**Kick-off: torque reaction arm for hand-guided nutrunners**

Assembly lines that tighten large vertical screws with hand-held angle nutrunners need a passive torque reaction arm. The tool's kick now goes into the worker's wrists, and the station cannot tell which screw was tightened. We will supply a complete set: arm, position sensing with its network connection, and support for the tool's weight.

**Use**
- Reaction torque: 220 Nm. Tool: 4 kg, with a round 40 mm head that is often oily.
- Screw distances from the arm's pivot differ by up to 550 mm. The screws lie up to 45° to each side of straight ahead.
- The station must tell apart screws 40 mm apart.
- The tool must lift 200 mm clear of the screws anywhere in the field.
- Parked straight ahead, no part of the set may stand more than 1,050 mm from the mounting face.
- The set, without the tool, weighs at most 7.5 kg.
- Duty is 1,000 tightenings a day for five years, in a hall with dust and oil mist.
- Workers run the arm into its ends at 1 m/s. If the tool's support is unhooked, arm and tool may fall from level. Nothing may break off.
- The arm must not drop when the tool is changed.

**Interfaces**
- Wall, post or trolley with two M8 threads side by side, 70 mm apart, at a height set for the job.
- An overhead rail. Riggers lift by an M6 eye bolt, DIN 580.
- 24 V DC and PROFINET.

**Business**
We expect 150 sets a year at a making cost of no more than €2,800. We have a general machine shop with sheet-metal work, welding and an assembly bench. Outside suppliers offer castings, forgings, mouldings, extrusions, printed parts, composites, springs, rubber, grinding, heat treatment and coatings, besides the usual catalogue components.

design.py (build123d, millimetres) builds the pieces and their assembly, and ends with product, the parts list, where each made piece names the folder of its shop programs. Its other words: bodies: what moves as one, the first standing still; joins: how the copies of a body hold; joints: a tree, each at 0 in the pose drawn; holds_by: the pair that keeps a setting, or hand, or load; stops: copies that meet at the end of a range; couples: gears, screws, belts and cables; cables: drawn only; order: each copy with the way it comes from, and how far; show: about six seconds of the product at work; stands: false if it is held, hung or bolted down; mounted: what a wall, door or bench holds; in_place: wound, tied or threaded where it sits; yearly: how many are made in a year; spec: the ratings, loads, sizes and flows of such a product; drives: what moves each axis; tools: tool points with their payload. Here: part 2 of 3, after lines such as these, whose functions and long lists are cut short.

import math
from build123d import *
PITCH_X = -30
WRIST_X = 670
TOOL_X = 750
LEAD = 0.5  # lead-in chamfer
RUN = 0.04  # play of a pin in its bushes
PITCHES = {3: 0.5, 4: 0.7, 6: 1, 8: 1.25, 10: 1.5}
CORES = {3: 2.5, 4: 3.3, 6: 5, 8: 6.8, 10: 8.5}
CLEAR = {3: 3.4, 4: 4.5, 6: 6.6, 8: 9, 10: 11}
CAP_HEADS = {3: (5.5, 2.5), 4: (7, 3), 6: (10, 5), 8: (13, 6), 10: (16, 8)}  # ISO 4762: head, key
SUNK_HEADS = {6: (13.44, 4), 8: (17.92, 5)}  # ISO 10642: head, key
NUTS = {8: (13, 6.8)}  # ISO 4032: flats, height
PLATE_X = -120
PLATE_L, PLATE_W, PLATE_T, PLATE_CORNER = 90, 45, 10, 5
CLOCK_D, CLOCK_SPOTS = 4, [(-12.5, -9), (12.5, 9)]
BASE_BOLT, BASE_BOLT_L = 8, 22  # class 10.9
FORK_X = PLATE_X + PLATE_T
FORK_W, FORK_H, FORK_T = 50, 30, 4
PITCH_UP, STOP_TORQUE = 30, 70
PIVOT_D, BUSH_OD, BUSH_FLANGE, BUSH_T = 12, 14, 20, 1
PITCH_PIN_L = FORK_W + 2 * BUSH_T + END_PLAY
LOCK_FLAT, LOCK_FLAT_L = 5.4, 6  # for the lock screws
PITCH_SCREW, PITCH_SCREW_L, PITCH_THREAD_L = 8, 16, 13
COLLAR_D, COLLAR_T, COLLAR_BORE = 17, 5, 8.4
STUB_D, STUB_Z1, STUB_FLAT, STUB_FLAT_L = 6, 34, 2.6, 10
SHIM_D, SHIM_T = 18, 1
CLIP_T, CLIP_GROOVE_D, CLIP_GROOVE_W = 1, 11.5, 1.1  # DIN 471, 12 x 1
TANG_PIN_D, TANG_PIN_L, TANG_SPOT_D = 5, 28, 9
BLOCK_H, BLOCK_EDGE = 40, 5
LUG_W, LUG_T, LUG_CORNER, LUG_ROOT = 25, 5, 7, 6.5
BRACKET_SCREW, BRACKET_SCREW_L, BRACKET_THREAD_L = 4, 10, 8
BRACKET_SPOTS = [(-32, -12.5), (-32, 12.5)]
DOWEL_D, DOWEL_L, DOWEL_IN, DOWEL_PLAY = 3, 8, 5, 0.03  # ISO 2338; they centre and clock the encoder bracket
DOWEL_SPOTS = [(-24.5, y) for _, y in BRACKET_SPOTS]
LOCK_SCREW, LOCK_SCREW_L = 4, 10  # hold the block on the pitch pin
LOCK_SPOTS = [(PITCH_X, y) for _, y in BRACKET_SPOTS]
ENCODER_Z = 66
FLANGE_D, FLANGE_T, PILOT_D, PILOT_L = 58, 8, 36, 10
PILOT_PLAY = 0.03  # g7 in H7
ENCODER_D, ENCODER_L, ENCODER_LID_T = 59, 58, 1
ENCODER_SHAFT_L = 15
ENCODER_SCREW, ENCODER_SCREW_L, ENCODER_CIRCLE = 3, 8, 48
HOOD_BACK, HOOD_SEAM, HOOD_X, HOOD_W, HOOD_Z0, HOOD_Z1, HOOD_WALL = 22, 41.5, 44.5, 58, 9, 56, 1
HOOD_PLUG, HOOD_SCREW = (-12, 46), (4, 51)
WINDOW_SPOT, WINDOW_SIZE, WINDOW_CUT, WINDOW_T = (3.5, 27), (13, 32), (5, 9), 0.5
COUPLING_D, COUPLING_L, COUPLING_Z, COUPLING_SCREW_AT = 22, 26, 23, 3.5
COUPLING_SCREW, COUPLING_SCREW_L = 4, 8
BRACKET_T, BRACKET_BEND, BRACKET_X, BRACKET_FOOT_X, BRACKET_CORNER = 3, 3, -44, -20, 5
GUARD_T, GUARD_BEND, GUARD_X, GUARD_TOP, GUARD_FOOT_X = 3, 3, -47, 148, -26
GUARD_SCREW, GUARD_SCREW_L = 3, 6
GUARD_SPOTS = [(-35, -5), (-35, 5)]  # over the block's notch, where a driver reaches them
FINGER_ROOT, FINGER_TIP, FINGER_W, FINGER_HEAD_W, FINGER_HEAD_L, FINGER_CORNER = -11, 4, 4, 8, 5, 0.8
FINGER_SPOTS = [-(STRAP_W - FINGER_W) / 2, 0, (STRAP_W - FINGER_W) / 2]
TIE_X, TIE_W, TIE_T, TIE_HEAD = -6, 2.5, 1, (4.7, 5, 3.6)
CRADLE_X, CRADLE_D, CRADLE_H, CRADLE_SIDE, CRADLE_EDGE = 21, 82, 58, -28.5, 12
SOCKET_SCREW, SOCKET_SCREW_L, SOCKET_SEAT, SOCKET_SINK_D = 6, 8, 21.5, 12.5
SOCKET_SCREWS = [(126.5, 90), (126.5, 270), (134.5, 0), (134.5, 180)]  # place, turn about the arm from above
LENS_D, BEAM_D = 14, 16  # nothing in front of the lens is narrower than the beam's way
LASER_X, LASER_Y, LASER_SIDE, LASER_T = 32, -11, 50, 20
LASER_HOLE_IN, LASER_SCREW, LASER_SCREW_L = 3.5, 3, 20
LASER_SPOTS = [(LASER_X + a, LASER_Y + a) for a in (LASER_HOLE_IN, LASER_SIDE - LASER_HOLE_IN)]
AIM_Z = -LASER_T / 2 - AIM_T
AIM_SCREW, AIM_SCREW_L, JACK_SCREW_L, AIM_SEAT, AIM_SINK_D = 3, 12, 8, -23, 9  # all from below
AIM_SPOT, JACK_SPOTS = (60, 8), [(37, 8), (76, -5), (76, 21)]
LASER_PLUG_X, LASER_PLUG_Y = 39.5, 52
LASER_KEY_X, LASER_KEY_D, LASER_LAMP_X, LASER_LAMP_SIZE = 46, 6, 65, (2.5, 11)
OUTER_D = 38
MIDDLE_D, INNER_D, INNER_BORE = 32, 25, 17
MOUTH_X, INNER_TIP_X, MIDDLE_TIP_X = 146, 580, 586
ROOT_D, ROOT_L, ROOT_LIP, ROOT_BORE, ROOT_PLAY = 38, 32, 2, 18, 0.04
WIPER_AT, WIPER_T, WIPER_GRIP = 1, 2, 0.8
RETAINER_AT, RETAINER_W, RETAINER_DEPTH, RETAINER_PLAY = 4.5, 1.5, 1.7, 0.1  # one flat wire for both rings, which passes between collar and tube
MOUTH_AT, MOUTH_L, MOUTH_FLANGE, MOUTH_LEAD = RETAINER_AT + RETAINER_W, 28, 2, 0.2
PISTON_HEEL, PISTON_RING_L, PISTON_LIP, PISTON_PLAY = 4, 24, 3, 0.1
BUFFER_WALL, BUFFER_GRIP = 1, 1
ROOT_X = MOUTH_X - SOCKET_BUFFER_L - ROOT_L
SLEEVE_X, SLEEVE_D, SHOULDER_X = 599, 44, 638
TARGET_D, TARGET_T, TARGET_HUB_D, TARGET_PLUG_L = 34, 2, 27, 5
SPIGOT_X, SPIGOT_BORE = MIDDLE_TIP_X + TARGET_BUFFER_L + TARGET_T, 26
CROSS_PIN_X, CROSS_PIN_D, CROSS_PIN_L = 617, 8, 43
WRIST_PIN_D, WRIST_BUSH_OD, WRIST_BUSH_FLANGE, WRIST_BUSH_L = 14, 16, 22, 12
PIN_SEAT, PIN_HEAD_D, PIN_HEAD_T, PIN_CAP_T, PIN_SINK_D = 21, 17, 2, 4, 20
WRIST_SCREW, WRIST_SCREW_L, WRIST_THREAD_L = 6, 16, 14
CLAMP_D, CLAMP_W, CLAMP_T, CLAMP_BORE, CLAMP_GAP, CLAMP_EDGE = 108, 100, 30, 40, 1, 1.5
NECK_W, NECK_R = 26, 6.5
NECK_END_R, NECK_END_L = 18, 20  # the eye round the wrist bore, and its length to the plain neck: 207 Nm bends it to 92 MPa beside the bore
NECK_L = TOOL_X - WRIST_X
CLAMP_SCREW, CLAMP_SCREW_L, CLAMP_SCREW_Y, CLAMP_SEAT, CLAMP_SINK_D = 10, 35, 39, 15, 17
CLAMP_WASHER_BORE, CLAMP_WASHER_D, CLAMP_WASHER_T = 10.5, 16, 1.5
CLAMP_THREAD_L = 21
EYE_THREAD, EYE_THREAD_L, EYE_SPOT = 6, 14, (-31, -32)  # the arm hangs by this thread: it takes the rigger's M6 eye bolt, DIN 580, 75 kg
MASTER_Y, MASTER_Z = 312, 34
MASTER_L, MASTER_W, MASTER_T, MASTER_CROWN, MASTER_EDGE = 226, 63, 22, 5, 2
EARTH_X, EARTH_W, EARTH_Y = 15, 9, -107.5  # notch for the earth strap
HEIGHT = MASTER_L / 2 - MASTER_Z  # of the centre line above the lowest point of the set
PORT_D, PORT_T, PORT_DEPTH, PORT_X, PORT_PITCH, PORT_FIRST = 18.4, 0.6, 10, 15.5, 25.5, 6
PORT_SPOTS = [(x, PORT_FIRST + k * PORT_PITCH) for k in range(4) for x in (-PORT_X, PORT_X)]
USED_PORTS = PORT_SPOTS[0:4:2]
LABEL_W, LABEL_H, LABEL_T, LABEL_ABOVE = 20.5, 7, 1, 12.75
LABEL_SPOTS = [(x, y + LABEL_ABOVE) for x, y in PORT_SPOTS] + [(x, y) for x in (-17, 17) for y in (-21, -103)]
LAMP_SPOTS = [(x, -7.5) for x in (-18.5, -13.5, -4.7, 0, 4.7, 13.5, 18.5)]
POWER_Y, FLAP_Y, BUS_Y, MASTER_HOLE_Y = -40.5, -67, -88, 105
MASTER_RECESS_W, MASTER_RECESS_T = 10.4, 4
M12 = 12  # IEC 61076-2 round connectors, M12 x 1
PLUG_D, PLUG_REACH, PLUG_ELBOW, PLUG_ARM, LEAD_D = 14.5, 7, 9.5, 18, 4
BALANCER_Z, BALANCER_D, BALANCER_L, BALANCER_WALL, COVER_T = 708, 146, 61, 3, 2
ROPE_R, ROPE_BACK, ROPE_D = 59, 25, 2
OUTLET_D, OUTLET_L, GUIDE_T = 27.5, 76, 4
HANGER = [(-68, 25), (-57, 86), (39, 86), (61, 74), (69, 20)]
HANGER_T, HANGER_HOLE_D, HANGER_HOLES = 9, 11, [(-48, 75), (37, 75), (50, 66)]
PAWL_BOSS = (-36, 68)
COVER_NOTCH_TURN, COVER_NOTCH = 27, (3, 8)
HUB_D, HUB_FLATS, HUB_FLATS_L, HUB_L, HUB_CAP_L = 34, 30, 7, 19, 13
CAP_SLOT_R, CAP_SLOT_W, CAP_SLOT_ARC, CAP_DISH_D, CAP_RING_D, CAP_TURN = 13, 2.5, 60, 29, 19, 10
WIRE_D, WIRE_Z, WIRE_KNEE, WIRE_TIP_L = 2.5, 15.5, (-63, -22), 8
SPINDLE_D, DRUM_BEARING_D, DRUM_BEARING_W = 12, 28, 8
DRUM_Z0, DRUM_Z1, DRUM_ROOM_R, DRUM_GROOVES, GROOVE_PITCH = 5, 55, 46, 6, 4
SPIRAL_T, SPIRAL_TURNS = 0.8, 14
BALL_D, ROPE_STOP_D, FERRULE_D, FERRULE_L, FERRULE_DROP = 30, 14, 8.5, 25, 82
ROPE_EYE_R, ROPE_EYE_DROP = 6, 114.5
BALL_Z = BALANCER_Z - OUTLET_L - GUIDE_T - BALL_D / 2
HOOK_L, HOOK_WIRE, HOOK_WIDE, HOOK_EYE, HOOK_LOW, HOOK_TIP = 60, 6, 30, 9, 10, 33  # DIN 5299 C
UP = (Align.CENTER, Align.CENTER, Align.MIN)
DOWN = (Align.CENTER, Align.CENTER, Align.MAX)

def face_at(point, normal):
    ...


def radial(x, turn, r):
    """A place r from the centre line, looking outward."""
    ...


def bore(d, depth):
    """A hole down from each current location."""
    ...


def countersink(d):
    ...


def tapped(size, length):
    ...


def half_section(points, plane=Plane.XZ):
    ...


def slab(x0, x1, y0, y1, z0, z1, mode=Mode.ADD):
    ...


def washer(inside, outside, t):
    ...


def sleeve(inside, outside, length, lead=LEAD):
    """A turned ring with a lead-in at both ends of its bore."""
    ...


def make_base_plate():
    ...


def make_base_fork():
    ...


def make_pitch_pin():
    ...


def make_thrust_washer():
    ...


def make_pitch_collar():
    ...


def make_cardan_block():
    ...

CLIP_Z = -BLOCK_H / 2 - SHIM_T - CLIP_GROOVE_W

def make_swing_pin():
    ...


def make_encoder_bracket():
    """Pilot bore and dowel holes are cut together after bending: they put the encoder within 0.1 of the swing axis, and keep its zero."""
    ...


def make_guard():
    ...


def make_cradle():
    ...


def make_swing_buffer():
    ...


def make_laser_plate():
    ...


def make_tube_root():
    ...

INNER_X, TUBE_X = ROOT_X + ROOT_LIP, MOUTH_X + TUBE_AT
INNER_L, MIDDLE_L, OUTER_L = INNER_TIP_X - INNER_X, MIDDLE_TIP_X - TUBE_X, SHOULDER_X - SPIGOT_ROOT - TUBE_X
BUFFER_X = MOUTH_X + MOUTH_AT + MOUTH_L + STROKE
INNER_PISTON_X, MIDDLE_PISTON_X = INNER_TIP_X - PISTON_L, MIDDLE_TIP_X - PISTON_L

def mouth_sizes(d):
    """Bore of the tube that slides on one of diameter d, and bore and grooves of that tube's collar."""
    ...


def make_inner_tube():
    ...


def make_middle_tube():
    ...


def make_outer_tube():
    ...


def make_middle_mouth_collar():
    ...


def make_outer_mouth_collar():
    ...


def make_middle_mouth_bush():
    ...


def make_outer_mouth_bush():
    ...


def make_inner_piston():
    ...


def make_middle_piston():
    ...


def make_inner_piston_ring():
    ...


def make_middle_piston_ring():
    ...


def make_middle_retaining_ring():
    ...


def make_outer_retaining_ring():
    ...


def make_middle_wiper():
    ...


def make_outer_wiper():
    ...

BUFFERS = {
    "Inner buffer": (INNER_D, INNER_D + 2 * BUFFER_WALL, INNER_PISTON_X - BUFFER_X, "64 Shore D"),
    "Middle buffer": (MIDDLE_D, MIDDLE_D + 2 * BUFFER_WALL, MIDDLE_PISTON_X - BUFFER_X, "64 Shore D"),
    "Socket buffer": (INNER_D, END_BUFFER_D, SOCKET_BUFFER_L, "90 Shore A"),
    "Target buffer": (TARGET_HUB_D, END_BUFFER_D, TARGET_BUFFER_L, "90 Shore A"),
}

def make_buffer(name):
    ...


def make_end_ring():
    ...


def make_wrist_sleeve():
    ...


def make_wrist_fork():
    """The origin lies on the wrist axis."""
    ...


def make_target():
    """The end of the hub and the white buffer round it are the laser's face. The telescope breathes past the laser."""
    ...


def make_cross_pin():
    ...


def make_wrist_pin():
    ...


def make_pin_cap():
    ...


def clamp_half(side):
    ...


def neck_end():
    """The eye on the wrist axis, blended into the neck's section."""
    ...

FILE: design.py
def make_clamp_body():
    with BuildPart() as body:
        add(clamp_half(-1))
        slab(-CLAMP_D, NECK_END_L - NECK_L, -NECK_W, NECK_W, -CLAMP_T, CLAMP_T, Mode.SUBTRACT)
        add(Pos(-NECK_L, 0, 0) * neck_end())
        with Locations(face_at((-NECK_L, 0, 0), (0, 1, 0))):
            Hole(WRIST_BUSH_OD / 2)
        with Locations(radial(-NECK_L, 90, NECK_W / 2), radial(-NECK_L, 270, NECK_W / 2)):
            countersink(WRIST_BUSH_OD + 2 * LEAD)
        with Locations(*[face_at((-CLAMP_GAP / 2, s * CLAMP_SCREW_Y, 0), (1, 0, 0)) for s in (-1, 1)]):
            tapped(CLAMP_SCREW, CLAMP_THREAD_L)
        with Locations((*EYE_SPOT, CLAMP_T / 2)):
            bore(EYE_THREAD, EYE_THREAD_L)
            bore(CORES[EYE_THREAD], CLAMP_T)
    return body.part


def make_clamp_cap():
    with BuildPart() as cap:
        add(clamp_half(1))
        with Locations(*[face_at((CLAMP_SEAT, s * CLAMP_SCREW_Y, 0), (1, 0, 0)) for s in (-1, 1)]):
            Cylinder(CLAMP_SINK_D / 2, CLAMP_D, align=UP, mode=Mode.SUBTRACT)
            bore(CLEAR[CLAMP_SCREW], CLAMP_SEAT)
    return cap.part


# ---------------------------------------------------------------- standard parts


def hex_socket(key, z, depth):
    with BuildSketch(Plane.XY.offset(z - depth)) as socket:
        RegularPolygon(key / 2, 6, major_radius=False)
    return socket.sketch


def make_cap_screw(size, length):
    head, key = CAP_HEADS[size]
    with BuildPart() as screw:
        Cylinder(head / 2, size, align=UP)
        Cylinder(size / 2, length, align=DOWN)
        chamfer([screw.edges().sort_by(Axis.Z)[k] for k in (0, -1)], size / 12)
        extrude(hex_socket(key, size, 0.55 * size), size, mode=Mode.SUBTRACT)
    return screw.part


def make_sunk_screw(size, length):
    head, key = SUNK_HEADS[size]
    with BuildPart() as screw:
        Cylinder(size / 2, length, align=DOWN)
        chamfer(screw.edges().sort_by(Axis.Z)[0], size / 10)
        Cone(size / 2, head / 2, (head - size) / 2, align=DOWN)
        extrude(hex_socket(key, 0, 0.44 * size), size, mode=Mode.SUBTRACT)
    return screw.part


def make_set_screw(size, length):
    with BuildPart() as screw:
        Cylinder(size / 2, length, align=DOWN)
        chamfer(screw.edges().sort_by(Axis.Z)[0], size / 8)
        extrude(hex_socket(size / 2, 0, 0.6 * size), size, mode=Mode.SUBTRACT)
    return screw.part


def hexagon(flats, high):
    with BuildPart() as head:
        with BuildSketch():
            RegularPolygon(flats / 2, 6, major_radius=False)
        extrude(amount=high)
        Cone(flats / 2 + 1.7 * high, flats / 2, high, align=UP, mode=Mode.INTERSECT)
    return head.part


def make_nut(size):
    with BuildPart() as nut:
        add(hexagon(*NUTS[size]))
        Hole(size / 2)
    return nut.part


def make_dowel(d, length):
    with BuildPart() as pin:
        Cylinder(d / 2, length, align=UP)
        chamfer(pin.edges().filter_by(GeomType.CIRCLE), d / 10)
    return pin.part


def make_cable_tie():
    """Round a finger of the guard and the lead on it; the finger's underside is z = 0."""
    high = GUARD_T + LEAD_D + LEAD
    with BuildPart() as tie:
        with BuildSketch(Plane.YZ), Locations((0, high / 2)):
            RectangleRounded(FINGER_W + 2 * TIE_T, high + 2 * TIE_T, TIE_T)
            Rectangle(FINGER_W, high, mode=Mode.SUBTRACT)
        extrude(amount=TIE_W / 2, both=True)
        Box(*TIE_HEAD, align=DOWN)
    return tie.part


def make_spring_pin(d, length):
    with BuildPart() as pin:
        Cylinder(d / 2, length, align=DOWN)
        chamfer(pin.edges().filter_by(GeomType.CIRCLE), d / 10)
        Hole(0.3 * d)
        slab(-0.06 * d, 0.06 * d, -d, 0, -length, 0, Mode.SUBTRACT)
    return pin.part


def make_flanged_bush(inside, outside, flange, length):
    with BuildPart() as bush:
        Cylinder(outside / 2, length - BUSH_T, align=DOWN)
        chamfer(bush.edges().sort_by(Axis.Z)[0], 0.4)
        Cylinder(flange / 2, BUSH_T, align=UP)
        Hole(inside / 2)
        chamfer(bush.edges().group_by(Axis.Z)[-1].sort_by(SortBy.RADIUS)[0], 0.3)
    return bush.part


def make_circlip():
    inner, lug, band, wide, gap = CLIP_GROOVE_D / 2, 3.3, 1.8, 3.4, 3.3
    with BuildPart() as clip:
        with BuildSketch():
            with Locations((0, 0.2 * band)):
                Circle(inner + 0.8 * band)
            with Locations((0, -0.6 * inner)):
                Rectangle(gap + 2 * wide, inner + lug, align=(Align.CENTER, Align.MAX))
            Circle(inner + lug, mode=Mode.INTERSECT)
            Circle(inner, mode=Mode.SUBTRACT)
            Rectangle(gap, inner + 2 * lug, align=(Align.CENTER, Align.MAX), mode=Mode.SUBTRACT)
            with Locations((0, -6.5)), GridLocations(gap + wide, 0, 2, 1):
                Circle(0.85, mode=Mode.SUBTRACT)
        extrude(amount=CLIP_T)
    return clip.part


COUPLING_SCREWS = [(z, way) for z in (COUPLING_SCREW_AT, COUPLING_L - COUPLING_SCREW_AT) for way in ((0, -1, 0), (1, 0, 0))]


def make_coupling():
    with BuildPart() as coupling:
        add(sleeve(STUB_D, COUPLING_D, COUPLING_L, 0.3))
        chamfer(coupling.edges().filter_by(GeomType.CIRCLE).sort_by(SortBy.RADIUS)[-2:], LEAD)
        with Locations(*[face_at((0, 0, z), way) for z, way in COUPLING_SCREWS]):
            Cylinder(COUPLING_SCREW / 2, COUPLING_D, align=UP, mode=Mode.SUBTRACT)
    return coupling.part


# ---------------------------------------------------------------- bought sensors and leads

CONTACT_CIRCLE, CUP_D, INSERT_D = 5, 8.6, 8.2
HOOD_PLUG_L = 13
SHAFT_D = STUB_D - RUN / 2
ENCODER_SPOTS = [(p.position.X, p.position.Y) for p in PolarLocations(ENCODER_CIRCLE / 2, 3, 180).local_locations]


def m12_pins(length):
    """A threaded stub with four pins in its cup, from each current location outward."""
    Cylinder(M12 / 2, length, align=UP)
    with Locations((0, 0, length)):
        bore(CUP_D, PLUG_REACH)
        with PolarLocations(CONTACT_CIRCLE / 2, 4, 45), Locations((0, 0, -1.5)):
            Cylinder(0.5, PLUG_REACH, align=DOWN)


def make_encoder_flange():
    with BuildPart() as flange:
        Cylinder((PILOT_D - PILOT_PLAY) / 2, PILOT_L, align=DOWN)
        chamfer(flange.edges().sort_by(Axis.Z)[0], LEAD)
        Cylinder(FLANGE_D / 2, FLANGE_T, align=UP)
        Hole(SHAFT_D / 2 + RUN)
        with Locations(*[face_at((x, y, 0), (0, 0, -1)) for x, y in ENCODER_SPOTS]):
            bore(ENCODER_SCREW, FLANGE_T)
    return flange.part


def make_encoder_housing():
    with BuildPart() as housing:
        with Locations((0, 0, FLANGE_T)):
            Cylinder(ENCODER_D / 2, ENCODER_L - FLANGE_T - ENCODER_LID_T, align=UP)
        slab(HOOD_BACK, HOOD_SEAM, -HOOD_W / 2, HOOD_W / 2, HOOD_Z0, HOOD_Z1 - HOOD_WALL)
    return housing.part


def make_encoder_lid():
    with BuildPart() as lid:
        with Locations((0, 0, ENCODER_L)):
            Cylinder(ENCODER_D / 2, ENCODER_LID_T, align=DOWN)
    return lid.part


def make_encoder_window():
    """Pane over the lamps."""
    with BuildPart() as window:
        with BuildSketch() as pane:
            Rectangle(*WINDOW_SIZE)
            with Locations((WINDOW_SIZE[0] / 2, WINDOW_SIZE[1] / 2)):
                Polygon((0, 0), (-WINDOW_CUT[0], 0), (0, -WINDOW_CUT[1]), align=None, mode=Mode.SUBTRACT)
            fillet(pane.vertices(), 2)
        extrude(amount=-WINDOW_T)
    return window.part


def make_encoder_hood():
    middle, high = (HOOD_Z0 + HOOD_Z1) / 2, HOOD_Z1 - HOOD_Z0
    with BuildPart() as hood:
        slab(HOOD_SEAM, HOOD_X, -HOOD_W / 2, HOOD_W / 2, HOOD_Z0, HOOD_Z1)
        slab(HOOD_BACK, HOOD_SEAM, -HOOD_W / 2, HOOD_W / 2, HOOD_Z1 - HOOD_WALL, HOOD_Z1)
        Cylinder(ENCODER_D / 2, ENCODER_L, align=UP, mode=Mode.SUBTRACT)
        with Locations(Plane.YZ.offset(HOOD_X).location):
            with Locations((0, middle)), GridLocations(HOOD_W - 7, high - 7, 2, 2):
                Box(7, 7, 2, align=DOWN, mode=Mode.SUBTRACT)
                with Locations((0, 0, 1)):
                    Cylinder(2.75, 3, align=DOWN)  # screw heads in their corner pockets
                    bore(2.5, 2)
            with Locations(WINDOW_SPOT):
                add(make_encoder_window(), mode=Mode.SUBTRACT)
            with Locations(HOOD_SCREW):
                Cylinder(3, 2, align=UP)  # earth screw
                with Locations((0, 0, 2)):
                    bore(2.5, 1.5)
            with Locations(HOOD_PLUG):
                Cylinder(7.5, 2, align=UP)
                m12_pins(HOOD_PLUG_L)
    return hood.part


def make_encoder_shaft():
    tip = -PILOT_L - ENCODER_SHAFT_L
    with BuildPart() as shaft:
        with Locations((0, 0, tip)):
            Cylinder(SHAFT_D / 2, FLANGE_T - LEAD - tip, align=UP)
        chamfer(shaft.edges().sort_by(Axis.Z)[0], LEAD)
        slab(-STUB_D, STUB_D, -STUB_D, -STUB_FLAT, tip, tip + STUB_FLAT_L, Mode.SUBTRACT)
    return shaft.part


SWIVEL_CUT, SWIVEL_D, SWIVEL_L = 19, 19, 7  # the corner that the swivel plug takes, and its collar


def make_laser():
    top, front, far = LASER_T / 2, LASER_X + LASER_SIDE, LASER_Y + LASER_SIDE
    with BuildPart() as laser:
        slab(LASER_X, front, LASER_Y, far, -top, top)
        chamfer(laser.edges().filter_by(Axis.Y).group_by(Axis.X)[0], 3)
        with BuildSketch():
            Polygon((LASER_X, far - SWIVEL_CUT), (LASER_X + SWIVEL_CUT, far), (LASER_X, far), align=None)
        extrude(amount=top, both=True, mode=Mode.SUBTRACT)
        with Locations(*[(x, y, s * (top - LASER_SCREW / 2)) for x, y in LASER_SPOTS for s in (-1, 1)]):
            Box(2 * LASER_HOLE_IN, 2 * LASER_HOLE_IN, LASER_SCREW, mode=Mode.SUBTRACT)
        with Locations(*LASER_SPOTS):
            Hole(CLEAR[LASER_SCREW] / 2)
        with Locations(face_at((front, 0, 0), (1, 0, 0))):
            bore(LENS_D, 1)
    return laser.part


def make_laser_key():
    with BuildPart() as key:
        Cylinder(LASER_KEY_D / 2, 1, align=UP)
        fillet(key.edges().sort_by(Axis.Z)[-1], LEAD)
    return key.part


def make_laser_lamp():
    with BuildPart() as lamp:
        with BuildSketch():
            SlotOverall(*LASER_LAMP_SIZE[::-1], rotation=90)
        extrude(amount=LEAD)
    return lamp.part


def make_laser_swivel():
    far = LASER_Y + LASER_SIDE
    corner = Plane((LASER_X + SWIVEL_CUT / 2, far - SWIVEL_CUT / 2, 0), z_dir=(-1, 1, 0))
    with BuildPart() as swivel:
        with Locations(corner.location):
            Cylinder(SWIVEL_D / 2, SWIVEL_L, align=UP)
        chamfer(swivel.faces().sort_by(corner.location.z_axis)[-1].edges(), 1)
        with Locations(face_at((LASER_PLUG_X, far + 2, 0), (0, 1, 0))):
            Cylinder(PLUG_D / 2 - LEAD, SWIVEL_CUT - 4, align=DOWN)
            m12_pins(LASER_PLUG_Y - far - 2)
        split(bisect_by=corner)
    return swivel.part


def plug_elbow():
    """Moulded body of an angled plug; the lead leaves along +y."""
    with BuildPart() as elbow:
        Cylinder(M12 / 2, PLUG_ELBOW + M12 / 2, align=UP)
        chamfer(elbow.edges().sort_by(Axis.Z)[-1], 1)
        with Locations(face_at((0, 0, PLUG_ELBOW), (0, 1, 0))):
            Cone(M12 / 2 - 1, LEAD_D / 2 + 1, PLUG_ARM, align=UP)
    return elbow.part


def make_sensor_plug():
    """The end of the sensor's threaded stub lies at z = 0."""
    with BuildPart() as plug:
        with Locations((0, 0, -PLUG_REACH)):
            Cylinder(PLUG_D / 2, PLUG_REACH + 2, align=UP)
        chamfer(plug.edges().filter_by(GeomType.CIRCLE), LEAD)
        bore(M12, PLUG_REACH)
        Cylinder(INSERT_D / 2, PLUG_REACH - 1, align=DOWN)
        with PolarLocations(CONTACT_CIRCLE / 2, 4, 45):
            bore(1.1, PLUG_REACH)
        add(plug_elbow())
    return plug.part


def make_master_plug():
    with BuildPart() as plug:
        Cylinder(PLUG_D / 2, 4, align=UP)
        chamfer(plug.edges().filter_by(GeomType.CIRCLE), LEAD)
        with Locations(face_at((0, 0, 0), (0, 0, -1))):
            m12_pins(PLUG_REACH)
        add(plug_elbow())
    return plug.part


# ---------------------------------------------------------------- bought IO-Link master

SOCKET_RING_D = 14
POWER_IN, POWER_OUT = (-PORT_X, POWER_Y), (PORT_X + 1, POWER_Y)
SOCKET_SPOTS = [POWER_OUT, (-PORT_X, BUS_Y), (PORT_X, BUS_Y)]


def make_master_housing():
    """The face lies at z = 0."""
    half, side = MASTER_W / 2, MASTER_L / 2 - MASTER_CROWN
    with BuildPart() as housing:
        with BuildSketch():
            with BuildLine():
                for s in (-1, 1):
                    Line((s * half, -side), (s * half, side))
                    ThreePointArc((-half, s * side), (0, s * MASTER_L / 2), (half, s * side))
            make_face()
            with Locations(*[(s * (half + 99.3), PORT_FIRST + (k + 0.5) * PORT_PITCH) for s in (-1, 1) for k in range(-4, 4)]):
                Circle(100, mode=Mode.SUBTRACT)  # shallow flutes
        extrude(amount=-MASTER_T)
        with Locations(*[Location((s * half, 0, 0), (0, 45, 0)) for s in (-1, 1)]):
            Box(MASTER_EDGE * math.sqrt(2), MASTER_L, MASTER_EDGE * math.sqrt(2), mode=Mode.SUBTRACT)
        slab(EARTH_X - EARTH_W / 2, EARTH_X + EARTH_W / 2, -MASTER_L / 2, EARTH_Y, -MASTER_T, 0, Mode.SUBTRACT)
        with Locations(*PORT_SPOTS, *SOCKET_SPOTS, POWER_IN):
            bore(SOCKET_RING_D, PORT_DEPTH)
        with BuildSketch(), Locations((0, MASTER_L / 2), (0, -MASTER_L / 2)):
            SlotCenterToCenter(MASTER_L - 2 * MASTER_HOLE_Y, MASTER_RECESS_W, rotation=90)  # the screw heads' recesses open to the ends
        extrude(amount=-MASTER_RECESS_T, mode=Mode.SUBTRACT)
        with Locations((0, MASTER_HOLE_Y), (0, -MASTER_HOLE_Y)):
            bore(CLEAR[6], MASTER_T)
    return housing.part


def m12_socket(rim_d, rim_t):
    with BuildPart() as socket:
        Cylinder(rim_d / 2, rim_t, align=UP)
        Cylinder(SOCKET_RING_D / 2, PORT_DEPTH, align=DOWN)
        with Locations((0, 0, rim_t)):
            bore(M12, PLUG_REACH + 1)
            with Locations((0, 0, -1)):
                Cylinder(INSERT_D / 2, PLUG_REACH, align=DOWN)
                with PolarLocations(CONTACT_CIRCLE / 2, 4, 45):
                    bore(1.1, PLUG_REACH)
    return socket.part


def make_master_port():
    return m12_socket(PORT_D, PORT_T)


def make_master_socket():
    return m12_socket(SOCKET_RING_D + 0.5, 1)


def make_master_inlet():
    with BuildPart() as inlet:
        with Locations((0, 0, -PORT_DEPTH)):
            Cylinder(SOCKET_RING_D / 2, PORT_DEPTH + 6, align=UP)
        m12_pins(13.5)
    return inlet.part


def make_master_label():
    with BuildPart() as label:
        Box(LABEL_W, LABEL_H, LABEL_T, align=UP)
    return label.part


def make_master_lamp():
    with BuildPart() as lamp:
        with BuildSketch():
            SlotOverall(3.6, 2.4, rotation=90)
        extrude(amount=LEAD)
    return lamp.part


def make_master_flap():
    with BuildPart() as flap:
        with BuildSketch():
            SlotOverall(52, 7)
        extrude(amount=11)
        with Locations((22.5, 0, 0)):
            Cylinder(3, 15, align=UP)  # its captive screw
    return flap.part


# ---------------------------------------------------------------- bought balancer (its axis is z, the cover's face z = 0, the back toward -z)


def make_balancer_housing():
    r, inner = BALANCER_D / 2, BALANCER_D / 2 - BALANCER_WALL
    with BuildPart() as housing:
        revolve(half_section([(0, -COVER_T), (r, -COVER_T), (r, -ROPE_BACK), (r - 1.5, -BALANCER_L), (0, -BALANCER_L)]), Axis.Z)
        fillet(housing.edges().sort_by(Axis.Z)[0], 3)
        with BuildSketch(Plane.XY.offset(-ROPE_BACK)) as hanger:
            Polygon(*HANGER[::-1], align=None)
            fillet(hanger.vertices().filter_by_position(Axis.Y, r, 2 * r), 8)
            with Locations(*HANGER_HOLES):
                Circle(HANGER_HOLE_D / 2, mode=Mode.SUBTRACT)
        extrude(amount=HANGER_T / 2, both=True)
        with Locations((*PAWL_BOSS, -COVER_T)):
            Cylinder(4.7, ROPE_BACK - COVER_T, align=DOWN)
            bore(4, 6)
        with Locations(face_at((ROPE_R, -OUTLET_L, -ROPE_BACK), (0, -1, 0))):
            Cylinder(OUTLET_D / 2, OUTLET_L, align=DOWN)
            bore(10, OUTLET_L)
        revolve(half_section([(0, 0), (inner, 0), (inner - 1.5, BALANCER_WALL - BALANCER_L), (0, BALANCER_WALL - BALANCER_L)]), Axis.Z, mode=Mode.SUBTRACT)
        Hole(SPINDLE_D / 2)
    return housing.part


def make_balancer_cover():
    with BuildPart() as cover:
        Cylinder(BALANCER_D / 2, COVER_T, align=DOWN)
        with PolarLocations(BALANCER_D / 2, 1, COVER_NOTCH_TURN):
            Box(*COVER_NOTCH, COVER_T, align=DOWN, mode=Mode.SUBTRACT)  # to prise it off by
        Hole(SPINDLE_D / 2)
    return cover.part


def make_balancer_spindle():
    with BuildPart() as spindle:
        with BuildSketch():
            Circle(HUB_D / 2)
            Rectangle(HUB_FLATS, HUB_D, rotation=CAP_TURN, mode=Mode.INTERSECT)
        extrude(amount=HUB_L)
        Cylinder(HUB_D / 2, HUB_L - HUB_FLATS_L, align=UP)
        with Locations((0, 0, WIRE_Z)):
            Torus(HUB_D / 2, WIRE_D / 2, mode=Mode.SUBTRACT)  # groove of the retaining spring
        Cylinder(SPINDLE_D / 2, BALANCER_L, align=DOWN)
    return spindle.part


def make_balancer_cap():
    top = HUB_L + HUB_CAP_L
    with BuildPart() as cap:
        with Locations((0, 0, HUB_L)):
            Cylinder(HUB_D / 2 - LEAD, HUB_CAP_L, align=UP)
        chamfer(cap.edges().sort_by(Axis.Z)[-1], LEAD)
        with Locations((0, 0, top)):
            bore(CAP_DISH_D, 1)
        with Locations((0, 0, top - 1)):
            Torus(CAP_RING_D / 2, LEAD, mode=Mode.SUBTRACT)
        with BuildSketch(Plane.XY.offset(top)):
            for turn in (90, 270):
                SlotArc(Edge.make_circle(CAP_SLOT_R, start_angle=turn + CAP_TURN - CAP_SLOT_ARC / 2, end_angle=turn + CAP_TURN + CAP_SLOT_ARC / 2), CAP_SLOT_W)
        extrude(amount=-HUB_CAP_L, mode=Mode.SUBTRACT)
        with Locations((0, 0, HUB_L)), PolarLocations(HUB_D / 2, 4, 45 + CAP_TURN):
            Box(5, 5, 7, align=UP, mode=Mode.SUBTRACT)
    return cap.part


def make_balancer_wire():
    """Retaining spring: it keeps the spindle from unwinding."""
    x, y = WIRE_KNEE
    way = [(-HUB_D / 2 + 3, 4, WIRE_Z), (x, y, WIRE_Z), (x, y, WIRE_D / 2), (x, y - WIRE_TIP_L, WIRE_D / 2)]
    with BuildPart() as wire:
        with BuildLine() as line:
            FilletPolyline(*way, radius=3)
        with BuildSketch(Plane(origin=way[-1], z_dir=(0, 1, 0))):
            Circle(WIRE_D / 2 - RUN)
        sweep(path=line.wire())
        Cylinder(HUB_D / 2, HUB_L, align=UP, mode=Mode.SUBTRACT)
    return wire.part


def make_balancer_drum():
    """Conical rope drum with the spring case inside."""
    first = ROPE_R - ROPE_D / 2
    grooves = [p for k in range(DRUM_GROOVES) for z, r in [(-ROPE_BACK - k * GROOVE_PITCH, first - k)] for p in ((r + 2, z + 1.6), (r, z + 1), (r, z - 1), (r + 1, z - 1.6))]
    with BuildPart() as drum:
        revolve(half_section([(0, -DRUM_Z0), (first + 6, -DRUM_Z0), (first + 6, -DRUM_Z0 - 3), (first + 2, -DRUM_Z0 - 3), *grooves, (first - DRUM_GROOVES + 2, -DRUM_Z1), (0, -DRUM_Z1)]), Axis.Z)
        with Locations((0, 0, -DRUM_Z0 - DRUM_BEARING_W)):
            bore(2 * DRUM_ROOM_R, DRUM_Z1 - DRUM_Z0 - 2 * DRUM_BEARING_W)
        Hole(DRUM_BEARING_D / 2)
    return drum.part


def make_balancer_bearing():
    return washer(SPINDLE_D + RUN, DRUM_BEARING_D, DRUM_BEARING_W)


def make_balancer_spring():
    """Spiral of strip, from the spindle to the drum's wall."""
    halves = 2 * SPIRAL_TURNS
    step = (DRUM_ROOM_R - SPINDLE_D / 2 - SPIRAL_T) / halves
    with BuildPart() as spring:
        with BuildSketch(Plane.XY.offset(-DRUM_Z0 - DRUM_BEARING_W - 1)):
            with BuildLine():
                sides = [[((-1) ** k * (SPINDLE_D / 2 + out + k * step), 0) for k in range(halves + 1)] for out in (0, SPIRAL_T)]
                for side in sides:
                    for a, b in zip(side, side[1:]):
                        ThreePointArc(a, ((a[0] + b[0]) / 2, (a[0] - b[0]) / 2), b)
                for k in (0, -1):
                    Line(sides[0][k], sides[1][k])
            make_face()
        extrude(amount=-(DRUM_Z1 - DRUM_Z0 - 2 * DRUM_BEARING_W - 2), dir=(0, 0, 1))
    return spring.part


def make_balancer_guide():
    with BuildPart() as guide:
        Cone(OUTLET_D / 2 - 2.5, OUTLET_D / 2 - LEAD, GUIDE_T, align=DOWN)
        Hole(ROPE_D)
    return guide.part


def make_balancer_ball():
    with BuildPart() as ball:
        Sphere(BALL_D / 2)
        Hole(ROPE_D / 2)
    return ball.part


def make_balancer_rope_end():
    """From the ball's centre: rope, its adjustable stop and the eye."""
    with BuildPart() as end:
        Cylinder(ROPE_D / 2, ROPE_EYE_DROP - ROPE_EYE_R, align=DOWN)
        with Locations(face_at((-4, 0, -(BALL_D + ROPE_STOP_D) / 2), (1, 0, 0))):
            Cylinder(ROPE_STOP_D / 2, ROPE_STOP_D)
        with Locations(face_at((0, 0, -ROPE_EYE_DROP), (0, 1, 0))):
            Torus(ROPE_EYE_R, 1.5)
    return end.part


def make_balancer_ferrule():
    with BuildPart() as ferrule:
        with Locations((0, 0, -FERRULE_DROP)):
            Cylinder(FERRULE_D / 2, FERRULE_L, align=DOWN)
        fillet(ferrule.edges().filter_by(GeomType.CIRCLE), 2)
        add(make_balancer_rope_end(), mode=Mode.SUBTRACT)
    return ferrule.part


def make_balancer_hook():
    """Snap hook with its gate shut; the eye bears at the origin, and the load pulls toward +z."""
    small, big = (HOOK_EYE + HOOK_WIRE) / 2, (HOOK_WIDE - HOOK_WIRE) / 2
    high = HOOK_L - 1.5 * HOOK_WIRE - big
    lean = math.degrees(math.asin((big - small) / (high - HOOK_EYE / 2)))
    with BuildPart() as hook:
        with BuildLine(Plane.XZ) as line:
            wide = CenterArc((0, high), big, -lean, 180 + 2 * lean)
            narrow = CenterArc((0, HOOK_EYE / 2), small, 180 + lean, 180 - 2 * lean)
            Line(wide @ 1, narrow @ 0)
            Line(narrow @ 1, wide @ 0)
        with BuildSketch(Plane(origin=line.wire() @ 0, z_dir=line.wire() % 0)):
            Circle(HOOK_WIRE / 2 - LEAD)
        sweep(path=line.wire())
        with Locations(Pos(0, 0, HOOK_EYE / 2) * Rot(0, lean, 0) * Pos(small, 0, HOOK_LOW - HOOK_EYE / 2 - 2)):
            Cylinder(HOOK_WIRE / 2, HOOK_TIP - HOOK_LOW + 4, align=UP)
            with Locations(face_at((0, 0, 2), (0, 1, 0))):
                Cylinder(1.2, HOOK_WIRE + 1)  # the gate's rivet
    return hook.part


ARM = Pos(0, 0, HEIGHT)
MASTER = Plane((PLATE_X + MASTER_T, MASTER_Y, HEIGHT + MASTER_Z), x_dir=(0, 1, 0), z_dir=(1, 0, 0)).location
BALANCER = Plane((TOOL_X - ROPE_R, -ROPE_BACK, HEIGHT + BALANCER_Z), x_dir=(1, 0, 0), z_dir=(0, -1, 0)).location
BALL = Pos(TOOL_X, 0, HEIGHT + BALL_Z)


def across(x, y=0, z=0):
    """A piece's z along the arm and its x across it."""
    return Plane((x, y, HEIGHT + z), x_dir=(0, 1, 0), z_dir=(1, 0, 0)).location


def along(x, way=1):
    """A round piece on the centre line, its z forward or backward."""
    return Pos(x, 0, HEIGHT) * Rot(0, 90 * way, 0)


def beside(x, y, side):
    """A piece's z outward on the near (-1) or far (1) side."""
    return Pos(x, side * y, HEIGHT) * Rot(-90 * side, 0, 0)


def under(x, y, z):
    return Pos(x, y, HEIGHT + z) * Rot(180, 0, 0)


if __name__ == "__main__":
    sides = (-1, 1)
    encoder = ARM * Pos(0, 0, ENCODER_Z)

    clock_pin, lock_screw, coupling_screw = make_spring_pin(CLOCK_D, PLATE_T + FORK_T), make_set_screw(LOCK_SCREW, LOCK_SCREW_L), make_set_screw(COUPLING_SCREW, COUPLING_SCREW_L)
    pitch_bush, swing_bush = (make_flanged_bush(PIVOT_D, BUSH_OD, BUSH_FLANGE, t + BUSH_T) for t in (FORK_T, LUG_T))
    wrist_bush = make_flanged_bush(WRIST_PIN_D, WRIST_BUSH_OD, WRIST_BUSH_FLANGE, WRIST_BUSH_L)
    thrust_washer, pitch_collar = make_thrust_washer(), make_pitch_collar()
    pitch_screw, bracket_screw = make_cap_screw(PITCH_SCREW, PITCH_SCREW_L), make_cap_screw(BRACKET_SCREW, BRACKET_SCREW_L)
    guard_screw, cable_tie = make_cap_screw(GUARD_SCREW, GUARD_SCREW_L), make_cable_tie()
    encoder_screw, laser_screw = make_cap_screw(ENCODER_SCREW, ENCODER_SCREW_L), make_cap_screw(LASER_SCREW, LASER_SCREW_L)
    socket_screw, clamp_screw = make_cap_screw(SOCKET_SCREW, SOCKET_SCREW_L), make_cap_screw(CLAMP_SCREW, CLAMP_SCREW_L)
    port, socket, label, lamp, master_plug = make_master_port(), make_master_socket(), make_master_label(), make_master_lamp(), make_master_plug()
    jack_screw = make_set_screw(AIM_SCREW, JACK_SCREW_L)
    drum_bearing, sensor_plug = make_balancer_bearing(), make_sensor_plug()
    dowel, clamp_washer = make_dowel(DOWEL_D, DOWEL_L), washer(CLAMP_WASHER_BORE, CLAMP_WASHER_D, CLAMP_WASHER_T)
    assembly = Compound(children=[
        across(PLATE_X) * make_base_plate(),  # Base plate-1
        across(FORK_X) * make_base_fork(),  # Base fork-1
        *[across(FORK_X + FORK_T, y, z) * clock_pin for y, z in CLOCK_SPOTS],  # Clock pin
        along(PLATE_X, -1) * make_sunk_screw(BASE_BOLT, BASE_BOLT_L),  # Base bolt-1
        across(FORK_X + FORK_T) * make_nut(BASE_BOLT),  # Base nut-1
        *[beside(PITCH_X, FORK_T - FORK_W / 2, -s) * pitch_bush for s in sides],  # Pitch bush
        *[beside(PITCH_X, FORK_W / 2, s) * thrust_washer for s in sides],  # Thrust washer
        beside(PITCH_X, 0, 1) * make_pitch_pin(),  # Pitch pin-1
        *[beside(PITCH_X, PITCH_PIN_L / 2, s) * pitch_collar for s in sides],  # Pitch collar
        *[beside(PITCH_X, PITCH_PIN_L / 2 + COLLAR_T, s) * pitch_screw for s in sides],  # Pitch screw
        ARM * make_cardan_block(),  # Cardan block-1
        *[under(x, y, -LOCK_FLAT - LOCK_SCREW_L) * lock_screw for x, y in LOCK_SPOTS],  # Lock screw
        *[ARM * radial(0, turn, LUG_T - BLOCK_H / 2) * swing_bush for turn in (0, 180)],  # Swing bush
        *[ARM * Pos(x, y, BLOCK_H / 2 - DOWEL_IN) * dowel for x, y in DOWEL_SPOTS],  # Bracket dowel
        ARM * make_encoder_bracket(),  # Encoder bracket-1
        *[ARM * Pos(x, y, BLOCK_H / 2 + BRACKET_T) * bracket_screw for x, y in BRACKET_SPOTS],  # Bracket screw
        ARM * make_guard(),  # Guard-1
        *[under(x, y, ENCODER_Z - BRACKET_T) * guard_screw for x, y in GUARD_SPOTS],  # Guard screw
        *[ARM * Pos(TIE_X, y, GUARD_TOP - GUARD_T) * cable_tie for y in FINGER_SPOTS[1:]],  # Cable tie
        encoder * make_encoder_flange(),  # Encoder flange-1
        encoder * make_encoder_housing(),  # Encoder housing-1
        encoder * make_encoder_lid(),  # Encoder lid-1
        encoder * make_encoder_hood(),  # Encoder hood-1
        across(HOOD_X, WINDOW_SPOT[0], ENCODER_Z + WINDOW_SPOT[1]) * make_encoder_window(),  # Encoder window-1
        encoder * make_encoder_shaft(),  # Encoder shaft-1
        *[under(x, y, ENCODER_Z - BRACKET_T) * encoder_screw for x, y in ENCODER_SPOTS],  # Encoder screw
        across(HOOD_X + HOOD_PLUG_L, HOOD_PLUG[0], ENCODER_Z + HOOD_PLUG[1]) * sensor_plug,  # Sensor plug-1
        ARM * make_swing_pin(),  # Swing pin-1
        under(0, 0, -BLOCK_H / 2) * washer(PIVOT_D + 0.06, SHIM_D, SHIM_T),  # Shim ring-1
        ARM * Pos(0, 0, CLIP_Z) * Rot(0, 0, 90) * make_circlip(),  # Circlip-1
        beside(0, TANG_PIN_L / 2, -1) * make_spring_pin(TANG_PIN_D, TANG_PIN_L),  # Tang pin-1
        ARM * Pos(0, 0, COUPLING_Z) * make_coupling(),  # Coupling-1
        *[ARM * face_at((0, 0, COUPLING_Z + z), way) * Pos(0, 0, (STUB_FLAT if way[1] else SHAFT_D / 2) + COUPLING_SCREW_L) * coupling_screw for z, way in COUPLING_SCREWS],  # Coupling screw
        ARM * make_cradle(),  # Cradle-1
        across(CRADLE_X) * Rot(180, 0, 0) * make_swing_buffer(),  # Swing buffer-1
        *[under(x, y, AIM_Z - JACK_SCREW_L) * jack_screw for x, y in JACK_SPOTS],  # Jack screw
        ARM * Pos(0, 0, AIM_Z) * make_laser_plate(),  # Laser plate-1
        under(*AIM_SPOT, AIM_SEAT) * make_cap_screw(AIM_SCREW, AIM_SCREW_L),  # Aim screw-1
        ARM * make_laser(),  # Laser-1
        beside(LASER_KEY_X, -LASER_Y, -1) * make_laser_key(),  # Laser key-1
        beside(LASER_LAMP_X, -LASER_Y, -1) * make_laser_lamp(),  # Laser lamp-1
        ARM * make_laser_swivel(),  # Laser swivel-1
        *[ARM * Pos(x, y, LASER_T / 2 - LASER_SCREW) * laser_screw for x, y in LASER_SPOTS],  # Laser screw
        beside(LASER_PLUG_X, LASER_PLUG_Y, 1) * Rot(0, 0, 180) * sensor_plug,  # Sensor plug-2
        *[ARM * radial(x, turn, SOCKET_SEAT) * socket_screw for x, turn in SOCKET_SCREWS],  # Socket screw
        along(ROOT_X) * make_tube_root(),  # Tube root-1
        along(INNER_X) * make_inner_tube(),  # Inner tube-1
        along(ROOT_X + ROOT_L) * make_buffer("Socket buffer"),  # Socket buffer-1
        along(BUFFER_X) * make_buffer("Inner buffer"),  # Inner buffer-1
        along(INNER_PISTON_X) * make_inner_piston(),  # Inner piston-1
        along(INNER_PISTON_X + PISTON_HEEL) * make_inner_piston_ring(),  # Inner piston ring-1
        along(TUBE_X) * make_middle_tube(),  # Middle tube-1
        along(MOUTH_X) * make_middle_mouth_collar(),  # Middle mouth collar-1
        along(MOUTH_X + WIPER_AT) * make_middle_wiper(),  # Middle wiper-1
        along(MOUTH_X + RETAINER_AT) * make_middle_retaining_ring(),  # Middle retaining ring-1
        along(MOUTH_X + MOUTH_AT) * make_middle_mouth_bush(),  # Middle mouth bush-1
        along(BUFFER_X) * make_buffer("Middle buffer"),  # Middle buffer-1
        along(MIDDLE_PISTON_X) * make_middle_piston(),  # Middle piston-1
        along(MIDDLE_PISTON_X + PISTON_HEEL) * make_middle_piston_ring(),  # Middle piston ring-1
        along(TUBE_X) * make_outer_tube(),  # Outer tube-1
        along(MOUTH_X) * make_outer_mouth_collar(),  # Outer mouth collar-1
        along(MOUTH_X + WIPER_AT) * make_outer_wiper(),  # Outer wiper-1
        along(MOUTH_X + RETAINER_AT) * make_outer_retaining_ring(),  # Outer retaining ring-1
        along(MOUTH_X + MOUTH_AT) * make_outer_mouth_bush(),  # Outer mouth bush-1
        along(SLEEVE_X, -1) * make_end_ring(),  # End ring-1
        along(SHOULDER_X, -1) * make_wrist_sleeve(),  # Wrist sleeve-1
        along(SPIGOT_X - TARGET_T, -1) * make_target(),  # Target-1
        along(MIDDLE_TIP_X) * make_buffer("Target buffer"),  # Target buffer-1
        ARM * Pos(WRIST_X, 0, 0) * make_wrist_fork(),  # Wrist fork-1
        under(CROSS_PIN_X, 0, 0) * make_cross_pin(),  # Cross pin-1
        beside(WRIST_X, -PIN_SEAT, -1) * make_wrist_pin(),  # Wrist pin-1
        beside(WRIST_X, PIN_SEAT, -1) * make_pin_cap(),  # Pin cap-1
        beside(WRIST_X, PIN_SEAT + PIN_CAP_T, -1) * make_sunk_screw(WRIST_SCREW, WRIST_SCREW_L),  # Wrist screw-1
        *[beside(WRIST_X, NECK_W / 2, s) * wrist_bush for s in sides],  # Wrist bush
        ARM * Pos(TOOL_X, 0, 0) * make_clamp_body(),  # Clamp body-1
        ARM * Pos(TOOL_X - CLAMP_GAP, 0, 0) * make_clamp_cap(),  # Clamp cap-1
        *[across(TOOL_X - CLAMP_GAP + CLAMP_SEAT, s * CLAMP_SCREW_Y) * clamp_washer for s in sides],  # Clamp washer
        *[across(TOOL_X - CLAMP_GAP + CLAMP_SEAT + CLAMP_WASHER_T, s * CLAMP_SCREW_Y) * clamp_screw for s in sides],  # Clamp screw
        MASTER * make_master_housing(),  # Master housing-1
        *[MASTER * Pos(*spot) * port for spot in PORT_SPOTS],  # Master port
        *[MASTER * Pos(*spot) * socket for spot in SOCKET_SPOTS],  # Master socket
        MASTER * Pos(*POWER_IN) * make_master_inlet(),  # Master inlet-1
        *[MASTER * Pos(*spot) * label for spot in LABEL_SPOTS],  # Master label
        *[MASTER * Pos(*spot) * lamp for spot in LAMP_SPOTS],  # Master lamp
        MASTER * Pos(0, FLAP_Y) * make_master_flap(),  # Master flap-1
        *[MASTER * Pos(*spot, PORT_T) * Rot(0, 0, 90) * master_plug for spot in USED_PORTS],  # Master plug
        BALANCER * make_balancer_housing(),  # Balancer housing-1
        BALANCER * make_balancer_cover(),  # Balancer cover-1
        BALANCER * make_balancer_spindle(),  # Balancer spindle-1
        BALANCER * make_balancer_cap(),  # Balancer cap-1
        BALANCER * make_balancer_wire(),  # Balancer wire-1
        BALANCER * make_balancer_drum(),  # Balancer drum-1
        *[BALANCER * Pos(0, 0, -z) * drum_bearing for z in (DRUM_Z0 + DRUM_BEARING_W, DRUM_Z1)],  # Balancer bearing
        BALANCER * make_balancer_spring(),  # Balancer spring-1
        Pos(TOOL_X, 0, HEIGHT + BALANCER_Z - OUTLET_L) * make_balancer_guide(),  # Balancer guide-1
        BALL * make_balancer_ball(),  # Balancer ball-1
        BALL * make_balancer_rope_end(),  # Balancer rope end-1
        BALL * make_balancer_ferrule(),  # Balancer ferrule-1
        BALL * Pos(0, 0, -ROPE_EYE_DROP - ROPE_EYE_R + 1) * Rot(180, 0, 90) * make_balancer_hook(),  # Balancer hook-1
    ])

ENCODER = "absolute rotary encoder, 13 bit, IO-Link, 24 V 1 W, IP65, 58 mm clamping flange"
LASER = "laser distance sensor, 0.05 to 10 m, IO-Link, 24 V 1 W, M12 swivel plug"
IO_MASTER = "IO-Link master for PROFINET, 8 A-coded M12 ports, L-coded supply 24 V, IP67"
SPRING_BALANCER = "spring balancer, 4 to 6 kg, 2 m rope, with buffer, rope stop and snap hook"
ZINC, ANODISED = "#9aa69e zinc steel", "#b6b7bd anodised aluminium"
PITCH_RANGE, SWING_RANGE, WRIST_RANGE = [-PITCH_UP, 135.5], [-63.2, 50.3], [-97, 97]
DRUM_RATIO = math.radians(ROPE_R)  # mm of rope a degree


def copies(name, count):
    return [f"{name}-{k + 1}" for k in range(count)]


def ones(*names):
    return [f"{name}-1" for name in names]


def at(x, y=0, z=0):
    return [x, y, HEIGHT + z]


def made(name, material, finish, **more):
    return {name: {"folder": name.lower().replace(" ", "_"), "material": material, "finish": finish, **more}}


def part(unit, material, finish, grams, **more):
    return {"bought": unit, "material": material, "finish": finish, "grams": grams, **more}


def thread(d, start, end, male=False):
    return {"male": male, "d": d, "pitch": PITCHES.get(d, 1), "from": list(start), "to": list(end)}


def carbon(d, inside, length, ends):
    grams = round(math.pi / 4 * (d ** 2 - inside ** 2) * length * 1.6e-3)
    return part(f"roll-wrapped carbon fibre tube {d} x {inside:g} x {length:g}, high-modulus axial plies between hoop plies, ground, {ends}", "carbon fibre epoxy", "#2a2a2c plastic", grams)


def buffer(name, colour):
    d, outside, length, shore = BUFFERS[name]
    grams = round(math.pi / 4 * (outside ** 2 - d ** 2) * length * 1.2e-3, 1)
    return {name: part(f"polyurethane tube {d - BUFFER_GRIP} x {outside - BUFFER_GRIP:g}, {shore}, {colour}, cut to {length}", "TPU", f"{colour} rubber", grams)}


def put(names, way=None, travel=None):
    return {"put": [names] if isinstance(names, str) else names, **({"from": list(way), "travel": travel} if way else {})}


FRONT, BACK, NEAR, FAR, ABOVE, BELOW = (1, 0, 0), (-1, 0, 0), (0, -1, 0), (0, 1, 0), (0, 0, 1), (0, 0, -1)
ENCODER_PARTS = ones("Encoder flange", "Encoder housing", "Encoder lid", "Encoder hood", "Encoder window")
LASER_PARTS = ones("Laser", "Laser key", "Laser lamp", "Laser swivel")
MASTER_PARTS = ones("Master housing", "Master inlet", "Master flap") + copies("Master port", len(PORT_SPOTS)) + copies("Master socket", len(SOCKET_SPOTS)) + copies("Master label", len(LABEL_SPOTS)) + copies("Master lamp", len(LAMP_SPOTS))
DRUM_PARTS = ones("Balancer drum", "Balancer spring") + copies("Balancer bearing", 2)
HOOK_PARTS = ones("Balancer ball", "Balancer rope end", "Balancer ferrule", "Balancer hook")
BALANCER_PARTS = ones("Balancer housing", "Balancer cover", "Balancer spindle", "Balancer cap", "Balancer wire", "Balancer guide") + DRUM_PARTS + HOOK_PARTS
PORT_END = [at(PLATE_X + MASTER_T + PORT_T + PLUG_ELBOW, MASTER_Y + y - PLUG_ARM, MASTER_Z + z) for y, z in USED_PORTS]
TIE_Z = GUARD_TOP + LEAD_D / 2 + 0.2

product = {
    "name": "Carbon torque reaction arm, 220 Nm, with position sensing",
    "yearly": 150,
    "pieces": {
        **made("Base plate", "structural steel S355", ZINC),
        **made("Base fork", "alloy steel 42CrMo4", ZINC),
        **made("Pitch pin", "alloy steel 42CrMo4", "ground steel"),
        **made("Pitch collar", "stainless steel 303", "stainless steel"),
        **made("Thrust washer", "acetal (POM)", "black plastic"),
        **made("Cardan block", "structural steel S355", ZINC),
        **made("Swing pin", "alloy steel 42CrMo4", "ground steel"),
        **made("Encoder bracket", "mild steel S235", ZINC),
        **made("Guard", "mild steel S235", ZINC),
        **made("Cradle", "aluminium 6061-T6", ANODISED),
        **made("Swing buffer", "TPU", "#b6b7bd rubber"),
        **made("Laser plate", "stainless steel 304", "stainless steel"),
        **made("Tube root", "stainless steel 303", "stainless steel"),
        **made("Inner piston", "aluminium 7075-T6", ANODISED),
        **made("Middle piston", "aluminium 7075-T6", ANODISED),
        **made("Middle mouth collar", "stainless steel 303", "stainless steel"),
        **made("Outer mouth collar", "aluminium 7075-T6", "#202022 anodised aluminium"),
        **made("Inner piston ring", "acetal (POM)", "black plastic"),
        **made("Middle piston ring", "acetal (POM)", "black plastic"),
        **made("Middle mouth bush", "acetal (POM)", "black plastic"),
        **made("Outer mouth bush", "acetal (POM)", "black plastic"),
        **made("Middle retaining ring", "stainless spring steel 301", "stainless steel"),
        **made("Outer retaining ring", "stainless spring steel 301", "stainless steel"),
        **made("Middle wiper", "felt", "black felt"),
        **made("Outer wiper", "felt", "black felt"),
        **made("End ring", "PA6", "black plastic"),
        **made("Wrist sleeve", "aluminium 6061-T6", ANODISED),
        **made("Wrist fork", "aluminium 7075-T6", ANODISED),
        **made("Target", "aluminium 6061-T6", "white paint"),
        **made("Cross pin", "stainless steel 303", "stainless steel"),
        **made("Wrist pin", "alloy steel 42CrMo4", "ground steel"),
        **made("Pin cap", "stainless steel 303", "stainless steel"),
        **made("Clamp body", "aluminium 7075-T6", ANODISED),
        **made("Clamp cap", "aluminium 7075-T6", ANODISED),
        "Inner tube": carbon(INNER_D, INNER_BORE, INNER_L, "root end h6, tip stepped"),
        "Middle tube": carbon(MIDDLE_D, mouth_sizes(INNER_D)[0], MIDDLE_L, "both ends stepped"),
        "Outer tube": carbon(OUTER_D, mouth_sizes(MIDDLE_D)[0], OUTER_L, "cross-drilled"),
        **buffer("Inner buffer", "black"),
        **buffer("Middle buffer", "black"),
        **buffer("Socket buffer", "black"),
        **buffer("Target buffer", "white"),
        # Every screw but the clamp's goes in with medium threadlocker.
        "Base bolt": {"bought": f"ISO10642 M{BASE_BOLT}x{BASE_BOLT_L}", "finish": "zinc steel"},
        "Base nut": {"bought": f"ISO4032 M{BASE_BOLT}", "finish": "zinc steel"},
        "Pitch screw": {"bought": f"ISO4762 M{PITCH_SCREW}x{PITCH_SCREW_L}", "finish": "zinc steel"},
        "Lock screw": {"bought": f"ISO4026 M{LOCK_SCREW}x{LOCK_SCREW_L}", "finish": "zinc steel"},
        "Bracket screw": {"bought": f"ISO4762 M{BRACKET_SCREW}x{BRACKET_SCREW_L}", "finish": "zinc steel"},
        "Bracket dowel": {"bought": f"ISO2338 {DOWEL_D}x{DOWEL_L}", "finish": "steel"},
        "Guard screw": {"bought": f"ISO4762 M{GUARD_SCREW}x{GUARD_SCREW_L}", "finish": "zinc steel"},
        "Cable tie": part("cable tie 2.5 x 100, nylon, 80 N", "pa66", "natural white nylon", 0.3, flexible=True),
        "Encoder screw": {"bought": f"ISO4762 M{ENCODER_SCREW}x{ENCODER_SCREW_L}", "finish": "zinc steel"},
        "Coupling screw": {"bought": f"ISO4026 M{COUPLING_SCREW}x{COUPLING_SCREW_L}", "finish": "zinc steel"},
        "Laser screw": {"bought": f"ISO4762 M{LASER_SCREW}x{LASER_SCREW_L}", "finish": "zinc steel"},
        "Aim screw": {"bought": f"ISO4762 M{AIM_SCREW}x{AIM_SCREW_L}", "finish": "zinc steel"},
        "Jack screw": {"bought": f"ISO4026 M{AIM_SCREW}x{JACK_SCREW_L}", "finish": "zinc steel"},
        "Socket screw": {"bought": f"ISO4762 M{SOCKET_SCREW}x{SOCKET_SCREW_L}", "finish": "zinc steel"},
        "Wrist screw": {"bought": f"ISO10642 M{WRIST_SCREW}x{WRIST_SCREW_L}", "finish": "zinc steel"},
        "Clamp screw": {"bought": f"ISO4762 M{CLAMP_SCREW}x{CLAMP_SCREW_L} 10.9", "finish": "zinc flake steel"},
        "Clamp washer": part(f"washer for socket head screws {CLAMP_WASHER_BORE} x {CLAMP_WASHER_D} x {CLAMP_WASHER_T}, 300 HV, captive on its screw", "hardened steel", "zinc flake steel", 1.3),
        "Clock pin": part("slotted spring pin ISO 8752 4 x 14, heavy duty", "spring steel", "blackened spring steel", 0.8),
        "Tang pin": part("slotted spring pin ISO 8752 5 x 28, heavy duty, 17.54 kN", "spring steel", "blackened spring steel", 2.6),
        "Pitch bush": part("flanged plain bush 12 x 14 x 9, flange 20, plastic, shortened to 5", "filled pa6 with solid lubricant", "black plastic", 0.5),
        "Swing bush": part("flanged plain bush 12 x 14 x 9, flange 20, plastic, shortened to 6", "filled pa6 with solid lubricant", "black plastic", 0.6),
        "Wrist bush": part("flanged wrapped bush 14 x 16 x 12, flange 22, solid CuSn8 with grease pockets", "phosphor bronze", "phosphor bronze", 6.2),
        "Shim ring": part("shim ring 12 x 18 x 1, steel, DIN 988", "steel strip, cold rolled", "steel", 1.1),
        "Circlip": part("shaft circlip DIN 471 12 x 1, groove 11.5 x 1.1", "spring steel", "blackened spring steel", 0.5),
        "Coupling": part("flexible encoder coupling 22 x 26, bores 6 and 6", "aluminium", "#1e1e1e paint", 22,
                         threads=[thread(COUPLING_SCREW, (w[0] * COUPLING_D / 2, w[1] * COUPLING_D / 2, z), (w[0] * STUB_FLAT, w[1] * STUB_FLAT, z)) for z, w in COUPLING_SCREWS]),
        "Encoder flange": part(ENCODER, "aluminium", "aluminium", 85, threads=[thread(ENCODER_SCREW, (x, y, 0), (x, y, FLANGE_T)) for x, y in ENCODER_SPOTS]),
        "Encoder housing": part(ENCODER, "aluminium", "#8c1518 paint", 240),
        "Encoder lid": part(ENCODER, "aluminium", "#c2c2c2 paint", 8),
        "Encoder hood": part(ENCODER, "aluminium", "#8a8a8a paint", 30,
                             threads=[thread(M12, (HOOD_X + HOOD_PLUG_L, *HOOD_PLUG), (HOOD_X + 2, *HOOD_PLUG), True)]),
        "Encoder window": part(ENCODER, "PC", "#5c6684 plastic", 0.2),
        "Encoder shaft": part(ENCODER, "stainless steel", "stainless steel", 7),
        "Laser": part(LASER, "ABS", "#35588a plastic", 34),
        "Laser key": part(LASER, "TPU", "#c8c8c4 plastic", 0.03),
        "Laser lamp": part(LASER, "PC", "#d0d0d0 plastic", 0.02),
        "Laser swivel": part(LASER, "PA6", "#303030 plastic", 6, threads=[thread(M12, (LASER_PLUG_X, LASER_PLUG_Y, 0), (LASER_PLUG_X, LASER_PLUG_Y - PLUG_REACH - 2, 0), True)]),
        "Sensor plug": part("moulded M12 A socket of a sensor lead, 4 poles, angled, 4 A", "TPU", "#8a8a8c plastic", 14, threads=[thread(M12, (0, 0, -PLUG_REACH), (0, 0, 0))]),
        "Master plug": part("moulded M12 A plug of a sensor lead, 4 poles, angled, 4 A", "TPU", "#8a8a8c plastic", 13, threads=[thread(M12, (0, 0, 0), (0, 0, -PLUG_REACH), True)]),
        "Master housing": part(IO_MASTER, "PBT-GF30", "#3c3c3c plastic", 390),
        "Master port": part(IO_MASTER, "brass", "#8b8d90 paint", 7, threads=[thread(M12, (0, 0, PORT_T), (0, 0, PORT_T - PLUG_REACH - 1))]),
        "Master socket": part(IO_MASTER, "brass", "nickel", 6),
        "Master inlet": part(IO_MASTER, "brass", "nickel", 10),
        "Master label": part(IO_MASTER, "PA6", "#d4d4ce plastic", 0.2),
        "Master lamp": part(IO_MASTER, "PC", "#d0d0d0 plastic", 0.005),
        "Master flap": part(IO_MASTER, "PC", "#a4a4a4 plastic", 4),
        "Balancer housing": part(SPRING_BALANCER, "aluminium", "#b8b8b8 paint", 480),
        "Balancer cover": part(SPRING_BALANCER, "steel", "#6e7073 paint", 180),
        "Balancer spindle": part(SPRING_BALANCER, "steel", "#9fb0c6 zinc steel", 160),
        "Balancer cap": part(SPRING_BALANCER, "PA6", "#c03030 plastic", 10),
        "Balancer wire": part(SPRING_BALANCER, "spring steel", "steel", 3),
        "Balancer drum": part(SPRING_BALANCER, "aluminium", "aluminium", 480),
        "Balancer bearing": part(SPRING_BALANCER, "bearing steel", "steel", 22),
        "Balancer spring": part(SPRING_BALANCER, "spring steel", "blackened spring steel", 460),
